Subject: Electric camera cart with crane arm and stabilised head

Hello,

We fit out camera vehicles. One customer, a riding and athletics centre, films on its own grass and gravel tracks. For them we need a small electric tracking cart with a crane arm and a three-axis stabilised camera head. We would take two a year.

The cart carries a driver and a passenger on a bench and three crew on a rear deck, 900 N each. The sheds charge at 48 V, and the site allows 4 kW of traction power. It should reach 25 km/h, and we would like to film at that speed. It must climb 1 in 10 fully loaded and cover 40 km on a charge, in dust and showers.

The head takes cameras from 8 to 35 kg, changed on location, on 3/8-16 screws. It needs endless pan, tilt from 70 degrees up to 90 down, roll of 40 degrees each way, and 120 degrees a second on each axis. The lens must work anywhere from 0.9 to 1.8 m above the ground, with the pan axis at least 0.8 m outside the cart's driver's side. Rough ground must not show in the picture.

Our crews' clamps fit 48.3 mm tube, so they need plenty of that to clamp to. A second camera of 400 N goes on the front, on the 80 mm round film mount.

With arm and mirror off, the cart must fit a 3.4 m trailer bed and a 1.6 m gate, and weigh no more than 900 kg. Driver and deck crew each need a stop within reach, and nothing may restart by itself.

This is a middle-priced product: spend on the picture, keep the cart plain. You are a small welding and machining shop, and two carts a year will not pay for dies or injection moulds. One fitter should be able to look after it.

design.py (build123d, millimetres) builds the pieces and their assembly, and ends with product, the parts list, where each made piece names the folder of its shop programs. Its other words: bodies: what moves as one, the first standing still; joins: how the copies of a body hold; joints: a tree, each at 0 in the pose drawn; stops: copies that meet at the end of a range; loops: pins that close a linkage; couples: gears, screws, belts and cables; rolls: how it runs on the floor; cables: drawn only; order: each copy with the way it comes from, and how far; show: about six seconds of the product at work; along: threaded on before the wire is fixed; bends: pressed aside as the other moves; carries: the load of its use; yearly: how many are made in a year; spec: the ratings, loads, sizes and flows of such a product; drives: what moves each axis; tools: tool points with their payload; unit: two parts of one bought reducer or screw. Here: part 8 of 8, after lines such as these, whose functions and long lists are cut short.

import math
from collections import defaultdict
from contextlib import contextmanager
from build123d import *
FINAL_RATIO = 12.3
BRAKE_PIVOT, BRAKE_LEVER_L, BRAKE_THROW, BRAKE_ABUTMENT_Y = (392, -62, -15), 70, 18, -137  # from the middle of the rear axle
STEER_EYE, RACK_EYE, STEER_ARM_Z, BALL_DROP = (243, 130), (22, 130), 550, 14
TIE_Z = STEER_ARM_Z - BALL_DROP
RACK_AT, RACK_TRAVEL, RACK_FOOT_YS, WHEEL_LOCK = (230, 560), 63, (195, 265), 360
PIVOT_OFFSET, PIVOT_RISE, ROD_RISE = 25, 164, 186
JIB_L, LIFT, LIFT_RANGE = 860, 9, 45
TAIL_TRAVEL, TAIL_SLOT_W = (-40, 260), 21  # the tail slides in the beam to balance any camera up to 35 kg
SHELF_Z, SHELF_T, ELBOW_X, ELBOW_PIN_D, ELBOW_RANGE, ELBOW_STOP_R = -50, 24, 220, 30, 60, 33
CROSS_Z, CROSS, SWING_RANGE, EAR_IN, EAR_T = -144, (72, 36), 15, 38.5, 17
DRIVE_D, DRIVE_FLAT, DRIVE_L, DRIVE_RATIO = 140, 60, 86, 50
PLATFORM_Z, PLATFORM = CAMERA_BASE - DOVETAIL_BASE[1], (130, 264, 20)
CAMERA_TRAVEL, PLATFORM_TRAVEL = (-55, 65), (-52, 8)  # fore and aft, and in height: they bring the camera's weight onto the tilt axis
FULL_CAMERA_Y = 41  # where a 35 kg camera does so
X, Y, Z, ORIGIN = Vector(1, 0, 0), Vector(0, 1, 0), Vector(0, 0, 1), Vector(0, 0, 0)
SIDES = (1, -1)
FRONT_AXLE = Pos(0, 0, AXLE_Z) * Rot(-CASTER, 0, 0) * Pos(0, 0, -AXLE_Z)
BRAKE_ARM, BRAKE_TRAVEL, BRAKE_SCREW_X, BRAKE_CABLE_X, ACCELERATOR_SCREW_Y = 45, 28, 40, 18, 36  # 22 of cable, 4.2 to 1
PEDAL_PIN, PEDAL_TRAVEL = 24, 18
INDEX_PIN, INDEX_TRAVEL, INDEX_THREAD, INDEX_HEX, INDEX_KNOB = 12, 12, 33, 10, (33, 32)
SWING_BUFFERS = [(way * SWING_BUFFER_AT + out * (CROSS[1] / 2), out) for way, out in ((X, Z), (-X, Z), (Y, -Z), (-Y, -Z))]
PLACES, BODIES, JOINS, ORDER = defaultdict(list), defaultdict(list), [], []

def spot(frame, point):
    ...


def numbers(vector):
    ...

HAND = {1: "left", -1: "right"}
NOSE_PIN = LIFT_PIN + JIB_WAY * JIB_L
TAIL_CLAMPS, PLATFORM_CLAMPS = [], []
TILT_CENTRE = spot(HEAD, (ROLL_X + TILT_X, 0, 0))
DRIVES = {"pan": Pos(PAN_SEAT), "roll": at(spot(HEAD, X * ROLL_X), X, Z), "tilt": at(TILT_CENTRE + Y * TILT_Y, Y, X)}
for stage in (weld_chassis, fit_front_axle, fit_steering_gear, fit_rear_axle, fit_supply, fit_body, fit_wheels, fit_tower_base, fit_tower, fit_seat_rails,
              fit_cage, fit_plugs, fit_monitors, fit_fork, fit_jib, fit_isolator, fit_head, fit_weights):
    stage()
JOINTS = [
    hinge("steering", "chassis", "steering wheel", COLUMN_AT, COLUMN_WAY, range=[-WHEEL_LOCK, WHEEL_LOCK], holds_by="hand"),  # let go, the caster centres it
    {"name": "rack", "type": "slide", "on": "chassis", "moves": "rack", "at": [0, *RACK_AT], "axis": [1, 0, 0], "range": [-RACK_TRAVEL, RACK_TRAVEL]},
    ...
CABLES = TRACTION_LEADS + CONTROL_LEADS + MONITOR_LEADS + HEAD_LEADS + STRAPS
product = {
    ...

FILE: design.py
    "bodies": dict(BODIES),
    "joins": JOINS,
    "joints": JOINTS,
    "stops": [
        *[{"joint": "rack", "at": s * RACK_TRAVEL, "between": ["Rack bar-1", "Rack housing-1"]} for s in SIDES],
        *[{"joint": "lift", "at": s * LIFT_RANGE - LIFT, "between": ["Jib beam-1", "Fork spacer-1"]} for s in SIDES],
        *[{"joint": "elbow", "at": s * ELBOW_RANGE, "between": ["Isolator arm-1", "Stop pin-1"]} for s in SIDES],
        *[{"joint": joint, "at": s * SWING_RANGE, "between": ["Joint cross-1", fork]} for s in SIDES for joint, fork in (("swing", "Upper yoke-1"), ("sway", "Lower fork-1"))],
        *[{"joint": "tail", "at": end, "between": ["Jib tail-1", stop]} for end, stop in zip(TAIL_TRAVEL, (TAIL_CLAMPS[0], "Tail guide-1"))],
        *[{"joint": "platform", "at": end, "between": [PLATFORM_CLAMPS[0], "Cradle bar-1"]} for end in PLATFORM_TRAVEL],
        *[{"joint": "camera slide", "at": end, "between": [stop, "Dovetail plate-1"]} for end, stop in zip(CAMERA_TRAVEL, ("Camera rods-1", "Camera-1"))],
    ],
    "bends": [[f"Swing buffer-{k}", "Upper yoke-1" if out.Z > 0 else "Lower fork-1"] for k, (_, out) in enumerate(SWING_BUFFERS, 1)],
    "loops": [
        *[{"between": [HAND[s] + " tie rod", HAND[s] + " knuckle"], "at": numbers(spot(FRONT_AXLE, (s * STEER_EYE[0], STEER_EYE[1], TIE_Z))), "type": "ball"} for s in SIDES],
        {"between": ["levelling rod", "nose post"], "at": numbers(NOSE_PIN + Z * ROD_RISE), "axis": [0, 1, 0]},
    ],
    "couples": [
        {"follows": "rack", "drive": "steering", "ratio": -RACK_TRAVEL / WHEEL_LOCK, "between": ["Rack bar-1", "Pinion-1"], "unit": True},
        *[{"follows": HAND[s] + " brake", "drive": "brake pedal", "ratio": BRAKE_THROW / BRAKE_TRAVEL, "cable": True} for s in SIDES],
        {"follows": "right rear wheel", "drive": "left rear wheel", "ratio": 1, "between": ["Right half shaft-1", "Left half shaft-1"], "unit": True},  # the open differential, running straight
        {"follows": "armature", "drive": "left rear wheel", "ratio": FINAL_RATIO, "between": ["Input shaft-1", "Left half shaft-1"], "unit": True},
        *[{"follows": axis + " rotor", "drive": "head " + axis, "ratio": way * DRIVE_RATIO, "between": [f"Reducer input-{k}", f"Reducer output-{k}"], "unit": True}
          for k, axis, way in ((1, "pan", 1), (2, "roll", -1), (3, "tilt", 1))],
    ],
    "rolls": {"along": [0, -1, 0], "wheels": [[f"{HAND[s]} {axle} wheel", f"Tyre-{2 * k + 1 + (s < 0)}"] for k, axle in enumerate(("front", "rear")) for s in SIDES]},
    "drives": [
        {"joint": "left rear wheel", "by": ["Traction motor-1", "Traction armature-1"], "rated": 131, "peak": 520, "speed": 1660, "brake": True},  # spring-applied, on the input shaft; for both wheels, through the differential
        *[{"joint": "head " + axis, "by": [f"Stator-{k + 1}", f"Rotor-{k + 1}"], "rated": 39, "peak": 44, "speed": 140, "brake": False} for k, axis in enumerate(DRIVES)],  # peak: the board's 8 A
    ],
    "tools": [{"on": "Camera platform-1", "at": numbers(TILT_CENTRE + Y * FULL_CAMERA_Y), "payload_kg": 35}],
    "cables": CABLES,
    "order": ORDER,
    "show": [
        {"move": {"accelerator": PEDAL_TRAVEL, "roll": 600, "steering": 200, "head pan": -60, "head tilt": -20}, "seconds": 1.4},
        {"move": {"accelerator": 0, "brake pedal": BRAKE_TRAVEL, "steering": 0}, "seconds": 0.6},
        {"move": {"slew pin": INDEX_TRAVEL, "lift pin": INDEX_TRAVEL}, "seconds": 0.3},
        {"move": {"lift": -35, "head pan": -130, "head roll": 30, "head tilt": 25}, "seconds": 1.3},
        {"move": {"slew": -35, "lift": 25, "head roll": -30, "head tilt": -60}, "seconds": 1.5},
        {"move": {"slew": 0, "lift": 0, "head pan": 0, "head roll": 0, "head tilt": 0}, "seconds": 1.3},
        {"move": {"slew pin": 0, "lift pin": 0, "brake pedal": 0}, "seconds": 0.3},
    ],
    "carries": [{"on": ["Cushion-1"], "newtons": 1800}, {"on": ["Deck-1"], "newtons": 2700}, {"on": ["Mounting plate-1"], "newtons": 400}],  # two seated, three on the deck, a second camera
    "spec": {"size": [3050, None, None], "grams": 750000, "volts": 48, "watts": 4000,
             "loads": [{"on": "Camera platform-1", "newtons": 343, "way": [0, 0, -1], "at": numbers(TILT_CENTRE + (0, FULL_CAMERA_Y, PLATFORM_Z))}]},
}
